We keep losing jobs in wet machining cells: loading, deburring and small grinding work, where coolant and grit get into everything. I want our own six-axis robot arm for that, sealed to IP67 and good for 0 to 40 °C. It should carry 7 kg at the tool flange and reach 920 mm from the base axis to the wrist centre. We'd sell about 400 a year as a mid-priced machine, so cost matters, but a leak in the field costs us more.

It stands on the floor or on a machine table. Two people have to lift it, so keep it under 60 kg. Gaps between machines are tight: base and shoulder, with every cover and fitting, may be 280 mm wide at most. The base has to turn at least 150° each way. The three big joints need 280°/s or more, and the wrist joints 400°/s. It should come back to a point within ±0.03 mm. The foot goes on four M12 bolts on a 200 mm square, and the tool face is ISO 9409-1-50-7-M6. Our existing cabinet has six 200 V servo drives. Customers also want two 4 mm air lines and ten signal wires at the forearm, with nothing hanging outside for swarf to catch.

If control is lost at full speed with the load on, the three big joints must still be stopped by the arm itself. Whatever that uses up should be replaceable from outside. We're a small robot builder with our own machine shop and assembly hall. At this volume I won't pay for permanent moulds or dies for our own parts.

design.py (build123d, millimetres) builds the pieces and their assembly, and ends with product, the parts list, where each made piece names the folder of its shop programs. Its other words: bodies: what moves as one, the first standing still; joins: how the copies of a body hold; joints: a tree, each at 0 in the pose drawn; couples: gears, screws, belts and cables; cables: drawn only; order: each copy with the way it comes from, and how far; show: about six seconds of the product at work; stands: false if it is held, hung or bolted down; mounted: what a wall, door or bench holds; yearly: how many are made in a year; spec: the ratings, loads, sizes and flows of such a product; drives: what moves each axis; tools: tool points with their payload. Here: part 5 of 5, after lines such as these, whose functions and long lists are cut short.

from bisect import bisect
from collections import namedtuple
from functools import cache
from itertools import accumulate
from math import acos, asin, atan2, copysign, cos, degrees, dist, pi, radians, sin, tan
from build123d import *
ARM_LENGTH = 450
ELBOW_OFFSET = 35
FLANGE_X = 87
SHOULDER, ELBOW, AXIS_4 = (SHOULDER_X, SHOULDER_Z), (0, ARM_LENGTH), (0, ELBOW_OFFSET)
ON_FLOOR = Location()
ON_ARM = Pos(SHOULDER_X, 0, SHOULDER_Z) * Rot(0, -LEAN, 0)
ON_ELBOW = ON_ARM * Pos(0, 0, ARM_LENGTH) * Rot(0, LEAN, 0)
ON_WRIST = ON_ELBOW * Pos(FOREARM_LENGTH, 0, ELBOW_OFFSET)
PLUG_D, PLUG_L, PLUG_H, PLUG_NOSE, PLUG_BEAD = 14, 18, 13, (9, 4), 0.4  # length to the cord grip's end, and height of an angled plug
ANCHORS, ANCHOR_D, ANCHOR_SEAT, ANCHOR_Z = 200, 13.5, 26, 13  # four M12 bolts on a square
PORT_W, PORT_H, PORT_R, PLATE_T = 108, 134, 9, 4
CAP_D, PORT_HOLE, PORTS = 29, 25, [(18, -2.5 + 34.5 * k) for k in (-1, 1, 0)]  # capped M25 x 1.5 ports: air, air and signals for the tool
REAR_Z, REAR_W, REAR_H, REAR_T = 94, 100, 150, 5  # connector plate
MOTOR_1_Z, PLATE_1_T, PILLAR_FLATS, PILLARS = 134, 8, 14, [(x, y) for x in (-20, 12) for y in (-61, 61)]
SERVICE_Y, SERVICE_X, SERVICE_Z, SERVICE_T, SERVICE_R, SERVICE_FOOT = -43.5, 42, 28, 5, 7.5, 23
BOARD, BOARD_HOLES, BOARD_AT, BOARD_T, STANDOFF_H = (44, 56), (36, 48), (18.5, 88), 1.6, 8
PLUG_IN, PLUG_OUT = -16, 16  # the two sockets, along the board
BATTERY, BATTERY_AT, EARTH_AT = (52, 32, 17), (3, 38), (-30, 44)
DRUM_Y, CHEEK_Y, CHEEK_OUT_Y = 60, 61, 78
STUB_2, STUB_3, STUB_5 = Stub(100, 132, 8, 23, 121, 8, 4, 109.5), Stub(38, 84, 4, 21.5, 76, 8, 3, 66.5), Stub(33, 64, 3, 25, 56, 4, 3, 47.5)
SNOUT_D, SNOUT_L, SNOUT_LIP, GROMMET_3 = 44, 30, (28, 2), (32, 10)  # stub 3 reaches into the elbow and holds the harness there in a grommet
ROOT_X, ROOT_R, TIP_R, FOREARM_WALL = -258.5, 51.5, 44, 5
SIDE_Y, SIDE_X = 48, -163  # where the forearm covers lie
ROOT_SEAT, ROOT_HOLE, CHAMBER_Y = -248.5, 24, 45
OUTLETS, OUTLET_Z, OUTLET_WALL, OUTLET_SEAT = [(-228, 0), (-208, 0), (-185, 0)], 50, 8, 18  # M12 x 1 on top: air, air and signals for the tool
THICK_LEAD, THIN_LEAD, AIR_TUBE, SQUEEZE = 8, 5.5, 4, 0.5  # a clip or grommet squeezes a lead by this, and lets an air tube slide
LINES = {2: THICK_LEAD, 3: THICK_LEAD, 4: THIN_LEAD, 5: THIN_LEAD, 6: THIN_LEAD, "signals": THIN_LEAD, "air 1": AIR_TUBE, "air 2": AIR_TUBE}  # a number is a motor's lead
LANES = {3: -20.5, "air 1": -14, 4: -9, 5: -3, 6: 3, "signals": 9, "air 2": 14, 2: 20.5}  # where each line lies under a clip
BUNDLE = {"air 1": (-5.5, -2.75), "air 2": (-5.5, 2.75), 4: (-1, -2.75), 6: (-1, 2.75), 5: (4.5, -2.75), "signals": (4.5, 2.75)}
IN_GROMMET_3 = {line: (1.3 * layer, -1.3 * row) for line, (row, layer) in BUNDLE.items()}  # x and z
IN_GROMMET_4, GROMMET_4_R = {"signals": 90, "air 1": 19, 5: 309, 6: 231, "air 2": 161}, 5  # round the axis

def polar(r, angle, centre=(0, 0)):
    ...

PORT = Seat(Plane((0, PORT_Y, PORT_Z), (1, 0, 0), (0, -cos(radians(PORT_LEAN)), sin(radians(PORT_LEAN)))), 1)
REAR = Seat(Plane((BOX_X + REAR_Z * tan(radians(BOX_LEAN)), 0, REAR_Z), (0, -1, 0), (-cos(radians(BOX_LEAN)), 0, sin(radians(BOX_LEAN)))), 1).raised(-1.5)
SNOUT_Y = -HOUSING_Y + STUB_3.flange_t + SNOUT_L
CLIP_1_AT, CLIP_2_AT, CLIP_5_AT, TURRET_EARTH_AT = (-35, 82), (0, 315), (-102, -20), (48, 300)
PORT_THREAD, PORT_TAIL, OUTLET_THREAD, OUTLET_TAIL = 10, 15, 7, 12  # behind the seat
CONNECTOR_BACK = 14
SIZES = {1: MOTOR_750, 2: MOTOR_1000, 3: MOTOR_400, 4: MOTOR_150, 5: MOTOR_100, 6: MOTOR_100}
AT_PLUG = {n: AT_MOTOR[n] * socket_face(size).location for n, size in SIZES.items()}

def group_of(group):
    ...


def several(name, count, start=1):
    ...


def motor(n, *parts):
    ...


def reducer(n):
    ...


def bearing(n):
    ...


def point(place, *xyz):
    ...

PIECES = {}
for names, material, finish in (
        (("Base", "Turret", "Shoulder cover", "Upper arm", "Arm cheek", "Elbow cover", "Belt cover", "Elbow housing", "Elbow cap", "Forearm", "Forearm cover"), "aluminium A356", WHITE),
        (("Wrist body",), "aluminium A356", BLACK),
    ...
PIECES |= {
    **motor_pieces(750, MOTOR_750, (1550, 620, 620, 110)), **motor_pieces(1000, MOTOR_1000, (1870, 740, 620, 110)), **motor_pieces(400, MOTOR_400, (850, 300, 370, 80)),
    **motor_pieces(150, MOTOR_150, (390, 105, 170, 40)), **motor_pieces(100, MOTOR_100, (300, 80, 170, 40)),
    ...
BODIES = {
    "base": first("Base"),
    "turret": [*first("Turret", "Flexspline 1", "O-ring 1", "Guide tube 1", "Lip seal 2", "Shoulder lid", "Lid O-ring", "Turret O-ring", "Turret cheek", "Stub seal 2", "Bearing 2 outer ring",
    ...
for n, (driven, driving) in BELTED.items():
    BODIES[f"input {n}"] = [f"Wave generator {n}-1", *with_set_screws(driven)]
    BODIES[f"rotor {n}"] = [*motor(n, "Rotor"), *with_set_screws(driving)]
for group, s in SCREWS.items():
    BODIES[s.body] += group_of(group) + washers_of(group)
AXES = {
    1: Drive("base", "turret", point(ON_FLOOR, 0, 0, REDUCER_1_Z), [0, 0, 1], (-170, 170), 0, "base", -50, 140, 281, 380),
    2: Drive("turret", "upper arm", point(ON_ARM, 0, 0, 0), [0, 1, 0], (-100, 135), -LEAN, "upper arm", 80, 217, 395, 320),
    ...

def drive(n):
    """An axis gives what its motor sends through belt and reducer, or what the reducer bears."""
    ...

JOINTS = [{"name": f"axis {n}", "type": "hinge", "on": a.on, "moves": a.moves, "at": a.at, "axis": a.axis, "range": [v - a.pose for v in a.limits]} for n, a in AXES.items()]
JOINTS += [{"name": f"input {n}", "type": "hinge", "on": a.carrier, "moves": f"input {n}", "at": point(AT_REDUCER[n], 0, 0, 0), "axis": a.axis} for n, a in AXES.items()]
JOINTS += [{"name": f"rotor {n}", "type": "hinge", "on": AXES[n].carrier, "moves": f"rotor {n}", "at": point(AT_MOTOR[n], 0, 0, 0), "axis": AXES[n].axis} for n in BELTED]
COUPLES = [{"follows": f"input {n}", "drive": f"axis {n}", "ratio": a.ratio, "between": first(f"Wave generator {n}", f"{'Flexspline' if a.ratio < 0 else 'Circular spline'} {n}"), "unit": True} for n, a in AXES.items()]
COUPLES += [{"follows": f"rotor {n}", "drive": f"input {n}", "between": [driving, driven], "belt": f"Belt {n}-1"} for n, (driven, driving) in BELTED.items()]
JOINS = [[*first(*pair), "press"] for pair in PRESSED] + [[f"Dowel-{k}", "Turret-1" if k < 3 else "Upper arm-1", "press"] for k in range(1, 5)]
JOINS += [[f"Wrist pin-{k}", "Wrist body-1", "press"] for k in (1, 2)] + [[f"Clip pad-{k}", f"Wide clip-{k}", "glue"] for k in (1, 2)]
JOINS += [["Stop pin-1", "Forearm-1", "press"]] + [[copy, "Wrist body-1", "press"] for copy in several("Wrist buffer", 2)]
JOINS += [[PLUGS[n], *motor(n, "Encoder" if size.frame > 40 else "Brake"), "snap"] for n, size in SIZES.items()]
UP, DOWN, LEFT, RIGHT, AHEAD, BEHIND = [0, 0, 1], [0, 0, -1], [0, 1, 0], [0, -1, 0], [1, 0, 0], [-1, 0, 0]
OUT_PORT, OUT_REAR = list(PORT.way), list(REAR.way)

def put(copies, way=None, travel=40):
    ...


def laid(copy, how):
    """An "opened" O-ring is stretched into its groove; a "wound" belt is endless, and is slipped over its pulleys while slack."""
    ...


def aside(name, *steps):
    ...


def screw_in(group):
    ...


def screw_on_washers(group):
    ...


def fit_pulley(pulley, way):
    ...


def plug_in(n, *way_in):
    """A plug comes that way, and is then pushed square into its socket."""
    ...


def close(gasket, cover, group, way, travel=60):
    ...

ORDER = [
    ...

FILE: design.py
    # The harness is drawn up from the base and out of the arm's open window, where it is clipped down and motor 3 is plugged in.
    # Its contacts are crimped on the bench; each plug's housing is clipped over them once its lead is through.
    {"put": ["P-clip-1"], "path": [[-4, -4, 0], [0, -70, 0]]}, screw_in("clip 3"), plug_in(3, [0, -60, 0]),

    # Drive 4 is built and its belt tensioned on the bench. It goes in motor first, low through the housing's bore, and is lifted into line.
    aside("motor 4", put("Motor bracket 4-1"), put(motor(4), BEHIND), screw_in("motor 4"), *fit_pulley("Small pulley-1", AHEAD)),
    aside("reducer 4", put(reducer(4)), laid("Rim O-ring 4-1", "opened"), put("Carrier O-ring-1", AHEAD), put("O-ring 4-1", AHEAD)),
    aside("drive 4", put("Carrier ring-1"), put("Lip seal 4-1", AHEAD), put("@reducer 4", BEHIND, 50), screw_in("ring 4"),
          *fit_pulley("Reducer pulley 4-1", BEHIND), put("Belt 4-1", BEHIND), put("@motor 4", BEHIND, 50), *screw_on_washers("bracket 4")),
    aside("elbow", put("Elbow housing-1"), put("Lip seal 3-1", LEFT), {"put": ["@drive 4"], "path": [[18.5, 0, 0], [0, 0, -11.5], [150, 0, 0]]}, screw_in("carrier")),
    put("@elbow", RIGHT, 170), screw_in("output 3"), put("Stub O-ring 3-1", RIGHT), put("Elbow stub-1", RIGHT, 60), screw_in("stub 3"), put("Guide tube 4-1", AHEAD, 80),
    # The lines are fed through the cheek before it goes on, then through stub 3 and, from the open back of the elbow, through guide tube 4.
    aside("arm cheek", put("Arm cheek-1"), put(bearing(3), LEFT), put("Stub seal 3-1", LEFT)),
    put("@arm cheek", RIGHT, 80), screw_in("low cheek"), screw_in("high cheek"), put("Elbow grommet-1", RIGHT, 80),

    # The forearm slides on over its lines, and traps the guide tube. The lines come out of the end cap's bore, where the grommet is closed round them and pushed home.
    put("Forearm-1", AHEAD), screw_in("output 4"), put("Grommet-1", AHEAD, 310), put([*several("Air outlet", 2), "Signal outlet-1"], UP), put("End cap-1", AHEAD, 160),
    aside("wrist", put("Wrist body-1"), put("Lip seal 5-1", LEFT), put(bearing(5), RIGHT), put("Stub seal 5-1", RIGHT), put(several("Wrist buffer", 2), RIGHT), put(several("Wrist pin", 2), AHEAD)),
    put("@wrist", AHEAD, 100),
    aside("reducer 5", put(reducer(5)), laid("O-ring 5-1", "opened"), put("Face O-ring 5-1", RIGHT), put("Reducer pulley 5-1", LEFT), *screw_on_washers("pulley 5")),
    put("@reducer 5", LEFT, 50), screw_in("ring 5"), screw_in("output 5"),
    # With the wrist straight the stop pin is pressed in flush, and the stub's flange traps it.
    put("Stop pin-1", RIGHT), put("Stub O-ring 5-1", RIGHT), put("Wrist stub-1", RIGHT, 50), screw_in("stub 5"),
    aside("motor 5", put("Motor plate 5-1"), put(motor(5), RIGHT), screw_in("motor 5"), *fit_pulley("Small pulley-2", LEFT)),
    put("@motor 5", LEFT, 120), laid("Belt 5-1", "wound"), *screw_on_washers("plate 5"),
    aside("reducer 6", put(reducer(6)), put("Input seal 6-1", BEHIND), put("O-ring 6-1", AHEAD)),
    aside("drive 6", put("Motor plate 6-1"), put(motor(6), BEHIND), screw_in("motor 6"), put("@reducer 6", AHEAD), screw_in("cam 6")),
    put("@drive 6", AHEAD, 95), screw_in("ring 6"), put("Tool flange-1", AHEAD), screw_in("flange"),

    # With each axis in the middle of its range the other motors are plugged in, and the loops are laid and clipped down. The covers close the arm.
    plug_in(1, [0, 0, -60]), plug_in(2, [0, -50, 0]), plug_in(4, [0, 0, -30], [-150, 0, 0]), plug_in(5, [0, 0, 27.5], [42, 0, 0], [0, -70, 0]), plug_in(6, [0, -40, 0]),
    aside("clip 1", put("Wide clip-1"), put("Clip pad-1", LEFT)), {"put": ["@clip 1"], "path": [[0, -22, 0], [20, 0, -4], [0, -80, 0]]},
    {"put": group_of("clip 1"), "path": [[0, -12, 0], [10, 0, 0], [0, -80, 0]]},
    aside("clip 2", put("Wide clip-2"), put("Clip pad-2", LEFT)), put("@clip 2", RIGHT), screw_in("clip 2"), put("Earth lug-2", RIGHT), screw_in("turret earth"),
    put("Narrow clip-1", RIGHT), screw_in("clip 5"),
    {"put": ["Battery board-1"], "path": [[0, -12, 0], [-12, 0, 0], [0, -80, 0]]}, screw_in("board"), put("Battery pack-1", RIGHT, 100), screw_in("battery"),
    *close("Connector O-ring-1", "Connector plate-1", "rear plate", OUT_REAR), put("Connector-1", OUT_REAR), *screw_on_washers("connector"),
    aside("port plate", put("Port plate-1"), put([*several("Air port", 2), "Signal port-1"], OUT_PORT), put(several("Lock nut", 3), list(-PORT.way))),
    *close("Port O-ring-1", "@port plate", "port plate", OUT_PORT), *close("Bottom O-ring-1", "Bottom plate-1", "bottom plate", DOWN),
    *close("Shoulder gasket-1", "Shoulder cover-1", "dome", RIGHT),
    aside("lid", put("Shoulder lid-1"), put("Lid O-ring-1", RIGHT)), put("@lid", LEFT), screw_in("lid"),
    *close("Elbow O-ring-1", "Elbow cover-1", "elbow cover", RIGHT), *close("Belt gasket-1", "Belt cover-1", "belt cover", LEFT),
    *close("Cap gasket-1", "Elbow cap-1", "elbow cap", BEHIND),
    *close("Forearm gasket-1", "Forearm cover-1", "left cover", LEFT), *close("Forearm gasket-2", "Forearm cover-2", "right cover", RIGHT),
]

# ---------------------------------------------------------------- harness
FRAMES = {"base": ON_FLOOR, "turret": ON_FLOOR, "upper arm": ON_ARM, "elbow": ON_ELBOW, "forearm": ON_WRIST, "wrist": ON_WRIST}


def lead(d, *corners, finish="#26262a rubber"):
    """A cable through corners (body, x, y, z), each rounded as widely as its neighbours allow."""
    places = [(FRAMES[body] * Pos(*xyz)).position for body, *xyz in corners]
    legs = [b - a for a, b in zip(places, places[1:])]
    bends = [0, *[tan(radians(a.get_angle(b)) / 2) for a, b in zip(legs, legs[1:])], 0]
    radii = [leg.length / max(a + b, 0.01) for leg, a, b in zip(legs, bends, bends[1:])]
    through = [(corners[0][0], places[0], legs[0])]
    for k in range(1, len(legs)):
        run = min(radii[k - 1], radii[k], 10 * d) * bends[k]
        for leg, side in ((legs[k - 1], -1), (legs[k], 1)):
            at = places[k] + leg.normalized() * run * side
            if (at - through[-1][1]).length > 1 and (at - places[-1]).length > 1:
                through.append((corners[k][0], at, leg))
    through.append((corners[-1][0], places[-1], legs[-1]))
    return {"d": d, "finish": finish, "through": [[body, [round(v, 2) for v in at], [round(v, 3) for v in way.normalized()]] for body, at, way in through]}


def contact(y, z):
    """Where a lead leaves the back of the connector."""
    return "base", *REAR.raised(REAR_T - CONNECTOR_BACK).at((-y, z)).origin


def behind_plug(n, body, by=0):
    """A point on the line of a plug's cord grip, so far behind its end."""
    cord = Pos(0, 0, PLUG_L + by) if SIZES[n].cord is None else Pos(PLUG_L + by, 0, PLUG_H / 2)
    return body, *(FRAMES[body].inverse() * AT_PLUG[n] * cord).position


def lift(line):
    """How far a line's middle lies over the face that it is clipped to."""
    return max(LINES[line] - SQUEEZE, AIR_TUBE) / 2


def from_connector(n):
    """Motor n's lead, past motor 1 to the first clip."""
    z = CLIP_1_AT[1] - LANES[n]
    _, x0, y0, z0 = start = contact(-10, z - REAR_Z + 4)
    return [start, ("base", x0 + 12, y0 - 6, z0 - 1), ("base", -150, SERVICE_Y - lift(n), z)]


def from_port(line, port):
    """A line for the tool, in a loop that lets the port plate come off."""
    z, tail, bend = CLIP_1_AT[1] - LANES[line], *[PORT.raised(PLATE_T - PORT_TAIL - by).at(port).origin for by in (0, 22)]
    return [("base", *tail), ("base", *bend), ("base", -60, -80, z), ("base", -60, SERVICE_Y - lift(line), z)]


def through_axis_1(line):
    """Under the first clip, side by side in a loop round the base's room, up the guide tube, out through the turret's cheek and under the second clip."""
    y, z, x, (*tube, turn_z) = SERVICE_Y - lift(line), CLIP_1_AT[1] - LANES[line], CLIP_2_AT[0] + LANES[line], IN_TUBE_1[line]
    return [("base", -29 - lift(line), y, z), *[("base", u, v, z) for u, v in ((LOOP_1_X, y), *LOOP_1, tube)], ("base", *tube, 131), ("turret", *tube, 232), ("turret", *tube, turn_z),
            ("turret", 0.8 * x, -86.5, turn_z), ("turret", x, -86.5, 291), *[("turret", x, -CHEEK_OUT_Y - lift(line), CLIP_2_AT[1] + along) for along in (-10, 5, 15)]]


def through_axis_2(line):
    """A slack loop round the encoder under the shoulder cover, in through the stub and up past the stator."""
    lane, (r, angle, y, y_in) = LANES[line], IN_LOOP_2[line]
    (x, z), (loop_x, loop_z) = polar((STUB_2.bore - 1 - LINES[line]) / 2, 96 + 1.35 * lane), polar(r, angle, SHOULDER)
    return [("turret", 1.15 * lane - 14, -109, 366), ("turret", loop_x, y, loop_z), ("upper arm", x, y_in, z), *[("upper arm", x, -26, height) for height in (z, 69, 92)]]


def up_the_arm(line):
    """Through the P-clip and past motor 3 into the cheek, where the bundle rolls to lie flat."""
    (row, layer), way, out = BUNDLE[line], [Vector(at) for *at, _, _ in BUNDLE_WAY], [("upper arm", *IN_WAIST[line], 135)]
    legs = [Vector(0, 0, 1), *[(b - a).normalized() for a, b in zip(way, way[1:])], Vector(0, 0, 1)]
    for at, before, after, (*_, roll, spread) in zip(way, legs, legs[1:], BUNDLE_WAY):
        across = Plane(at, Vector(0, 1, 0).cross(before + after), before + after)
        out.append(("upper arm", *across.from_local_coords(polar(spread * layer, roll + 90, polar(-spread * row, roll)))))
    return out


def through_axis_3(line):
    """A loop round the stub's mouth under the elbow cover, then through the stub to the elbow's grommet."""
    (row, layer), (gx, gz), (x, z, r) = BUNDLE[line], IN_GROMMET_3[line], LOOP_3
    r, y, dive = r + 1.05 * row, LOOP_3_Y + 1.05 * layer, DIVE_3_X + 1.1 * layer
    loop = [(LOOP_3_REAR - 1.05 * row, z + r), (x + r, z + r), (x + r, z - r), (dive, z - r)]
    return [*[("upper arm", u, y, ARM_LENGTH + v) for u, v in loop], ("elbow", dive, -56, gz), ("elbow", gx, -42, gz), ("elbow", gx, SNOUT_Y - SNOUT_LIP[1], gz)]


def through_axis_4(line):
    """Side by side in a loop round the elbow's room, then through the guide tube to the forearm's grommet."""
    (gx, gz), (y, z) = IN_GROMMET_3[line], polar(GROMMET_4_R, IN_GROMMET_4[line])
    return [*[("elbow", u, IN_ELBOW[line], v) for u, v in ((gx, gz), (36, gz), *LOOP_4, (10, ELBOW_OFFSET), (55, ELBOW_OFFSET + z))],
            ("elbow", 96, y, ELBOW_OFFSET + z), ("elbow", 115, y, ELBOW_OFFSET + z), ("forearm", ROOT_X, y, z), ("forearm", ROOT_SEAT + 2, y, z)]


def through_axis_5():
    """Motor 6's lead passes the last clip, makes one slack turn under the cover, and goes in through the stub."""
    (x, z), (_, plug_x, _, _) = CLIP_5_AT, behind_plug(6, "wrist")
    return [("forearm", -225, -3, -4), ("forearm", -165, -24, z), *[("forearm", x + along, -SIDE_Y - lift(6), z) for along in (-22, -5, 15)],
            *[("forearm", u, LOOP_5_Y, v) for u, v in LOOP_5], ("forearm", plug_x, -56, 0), behind_plug(6, "wrist")]


def to_elbow(line):
    return [*through_axis_1(line), *through_axis_2(line), *up_the_arm(line), *through_axis_3(line)]


def to_forearm(line):
    return [*to_elbow(line), *through_axis_4(line)]


def tool_line(line, port, outlet, finish):
    y, z = polar(GROMMET_4_R, IN_GROMMET_4[line])
    return lead(LINES[line], *from_port(line, port), *to_forearm(line), ("forearm", outlet[0], 1.3 * y, z), ("forearm", *outlet, 30), ("forearm", *outlet, OUTLET_Z - OUTLET_TAIL), finish=finish)


# Supply rails, all from the controller cabinet through the base connector:
#   motor power, 200 V three-phase from six drivers: 4.4 A rated and 14 A peak on axis 1, 5.7 and 17 A on axis 2 (1.0 mm2, two contacts a phase), 2.6 and 8 A on axis 3 (0.75 mm2),
#   1.6 and 4.8 A on axis 4, 1.1 and 3.4 A on axes 5 and 6 (0.3 mm2);
#   brakes, 24 V from the cabinet's brake outputs: 0.42 A on axes 1 and 2, 0.32 A on axis 3, 0.25 A on axes 4 to 6;
#   encoders, 5 V and 0.1 A each from their drivers, with an RS-485 pair; back-up 3.6 V and 0.1 mA each from the battery board, spliced in behind the connector;
#   protective earth to motor plate 1 and to the turret, and in each motor's lead to the link that carries it.
# The cabinet fuses each rail, and its two-channel stop circuit cuts the drivers and the brake supply.
# For the tool, from the side ports to the top of the forearm: ten screened cores (24 V, 1 A each, fused by the user) and two air tubes (7 bar).
# Each motor has a hybrid lead for twisting. Its phases lie in one screen, and the encoder's twisted pairs in another, which runs to the connector's
# screened module; both screens are earthed all round at each end. The leads are rated for 360 degrees of twist a metre, and are laid untwisted
# in the middle of each range. Between their grips they have at least 570 mm for the 170 degrees each way of axis 1, 420 for the 138 of axis 3,
# 570 for the 200 of axis 4 and 385 for the 135 of axis 5. The loops are greased, and lie loose so that the twist spreads along them.
BOARD_Y = SERVICE_Y - STANDOFF_H - BOARD_T
EARTH, AIR = "#b6c42c plastic", "#2f7fd0 plastic"
# x and y in the guide tube, and the height at which a line turns out of the turret
IN_TUBE_1 = {3: (-7.5, -1.5, 263), "air 1": (-8, 9.5, 274), 4: (-1.5, -6, 264), 5: (-2.5, 5, 271), 6: (3.5, -8, 263), "signals": (2.5, 2, 270), "air 2": (5, 11, 275), 2: (10, 1.5, 263)}
EARTH_IN_TUBE = (8.5, 10)
LOOP_1_X, LOOP_1 = -18, [(0, -24), (58, -24), (58, 72), (-37, 72), (-37, 28)]  # where the loop turns into the service bracket's window, and its x and y
# the radius, angle and y of the loop's crest, and the y from which it turns into the stub
IN_LOOP_2 = {3: (76, 128, -107, -113), "air 1": (74, 125, -96, -112), 4: (64, 133, -108, -104), 5: (62, 132, -99, -101), 6: (52, 142, -109, -94), "signals": (47, 148, -99, -96), "air 2": (46, 150, -87, -95)}
IN_WAIST = {"air 1": (11, -11), "air 2": (-11, -12), 4: (8, -19), 6: (-3, -19), 5: (3.5, -27), "signals": (-8, -27)}  # x and y
# the bundle's middle x, y and z, its roll, and how far it is spread
BUNDLE_WAY = [(3.5, -21.2, 190, 90, 1), (3.5, -21.2, 224, 90, 1), (4, -21.2, 238, 90, 1.1), (7, -50, 265, 90, 1.1), (-3, -68, 298, 60, 1.2), (-26, -79, 345, 0, 1.2),
              (-30, -79.5, 368, 0, 1.05), (-33, -85.3, 388, 0, 1.05)]
LOOP_3, LOOP_3_REAR, LOOP_3_Y, DIVE_3_X = (13.5, 18, 18), -36, -85.3, -6  # the centre and radius of the loop's turn, from axis 3
IN_ELBOW = {"air 2": -14, 6: -9.2, "signals": -3.5, 5: 2.2, "air 1": 7.1}  # y of each line in the loop of axis 4
LOOP_4 = [(94, 13), (94, -28), (40, -32), (0, -54), (-65, -15), (-65, ELBOW_OFFSET)]  # x and z
LOOP_5, LOOP_5_Y = [(-60, -25), (25, -25), (25, 25), (-93, 25), (-93, -13), (-55, -13)], -52.6
CABLES = [
    lead(THICK_LEAD, contact(0, -32), ("base", -150, 0, 55), ("base", -140, 50, 45), behind_plug(1, "base", 34), behind_plug(1, "base")),
    # Motor 2's socket swings with the arm; this loop is twice as long as the farthest that it gets from the clip.
    lead(THICK_LEAD, *from_connector(2), *through_axis_1(2), ("turret", 20.5, -108.5, 357), ("turret", 28, -108, 422), ("turret", 86, -104, 422), behind_plug(2, "upper arm", 36), behind_plug(2, "upper arm")),
    lead(THICK_LEAD, *from_connector(3), *through_axis_1(3), *through_axis_2(3), ("upper arm", 10, 5, 125), ("upper arm", -28, 8, 180), behind_plug(3, "upper arm", 27), behind_plug(3, "upper arm")),
    lead(THIN_LEAD, *from_connector(4), *to_elbow(4), ("elbow", IN_GROMMET_3[4][0], 5, IN_GROMMET_3[4][1]), ("elbow", -54, -26.5, 1), behind_plug(4, "elbow", 76), behind_plug(4, "elbow")),
    lead(THIN_LEAD, *from_connector(5), *to_forearm(5), ("forearm", -222, 3, -4), behind_plug(5, "forearm", 18), behind_plug(5, "forearm")),
    lead(THIN_LEAD, *from_connector(6), *to_forearm(6), *through_axis_5()),
    tool_line("air 1", PORTS[1], OUTLETS[0], AIR), tool_line("air 2", PORTS[0], OUTLETS[1], AIR), tool_line("signals", PORTS[2], OUTLETS[2], "grey plastic"),
    *[lead(1.5, ("base", x, SERVICE_Y - BATTERY[2], BATTERY_AT[1] + 7.5), ("base", x, -74, BATTERY_AT[1] + 7.5), ("base", x, -74, BOARD_AT[1] + PLUG_IN), ("base", x, BOARD_Y, BOARD_AT[1] + PLUG_IN), finish=colour)
      for x, colour in ((BOARD_AT[0] - 1.25, "red plastic"), (BOARD_AT[0] + 1.25, "black plastic"))],
    lead(4, ("base", BOARD_AT[0], BOARD_Y, BOARD_AT[1] + PLUG_OUT), ("base", BOARD_AT[0], -74, BOARD_AT[1] + PLUG_OUT), ("base", -40, -72, 108), ("base", -76, -47, 111), ("base", -150, -47, 113),
         ("base", -160, -16, 117), contact(-10, 26), finish="grey plastic"),
    lead(3, ("base", EARTH_AT[0] - 11, EARTH_AT[1], MOTOR_1_Z - 2), ("base", -62, 48, MOTOR_1_Z - 4), ("base", -152, 48, MOTOR_1_Z - 6), ("base", -156, 10, 128), contact(0, 35), finish=EARTH),
    lead(3, contact(10, 24), ("base", -160, 16, 116), ("base", -150, 47, 114), ("base", 0, 47, 112), ("base", *EARTH_IN_TUBE, 112), ("base", *EARTH_IN_TUBE, 131), ("turret", *EARTH_IN_TUBE, 232), ("turret", *EARTH_IN_TUBE, 272),
         ("turret", 26, -84, 268), ("turret", TURRET_EARTH_AT[0] - 11, -84, 280), ("turret", TURRET_EARTH_AT[0] - 11, -CHEEK_OUT_Y - 2, TURRET_EARTH_AT[1]), finish=EARTH),
]

product = {
    "name": "Six-axis industrial robot arm, 7 kg, 920 mm, IP67",
    "yearly": 400,
    "pieces": PIECES,
    "bodies": BODIES,
    "joins": JOINS,
    "joints": JOINTS,
    "couples": COUPLES,
    "drives": [drive(n) for n in AXES],
    "tools": [{"on": "Tool flange-1", "at": point(ON_WRIST, FLANGE_X, 0, 0), "payload_kg": 7}],
    "cables": CABLES,
    "order": ORDER,
    "show": [{"move": {"axis 1": -70, "axis 2": 55, "axis 3": -5, "axis 5": 40}, "seconds": 1.3},
             {"move": {"axis 2": 20, "axis 3": -35, "axis 5": 100, "axis 6": 180}, "seconds": 0.9},
             {"move": {"axis 1": 105, "axis 4": 90, "axis 5": 60, "axis 6": -180}, "seconds": 1.5},
             {"move": {"axis 2": 65, "axis 3": -25, "axis 4": 0, "axis 5": 50}, "seconds": 1.1},
             {"move": {f"axis {n}": 0 for n in AXES}, "seconds": 1.4}],
    "stands": False,
    "mounted": ["Base-1"],
    "spec": {"grams": 53000, "volts": 200, "ip": 67, "mates": [["Tool flange-1", "PCD 50"], ["Base-1", f"holes {ANCHORS}"]]},
}
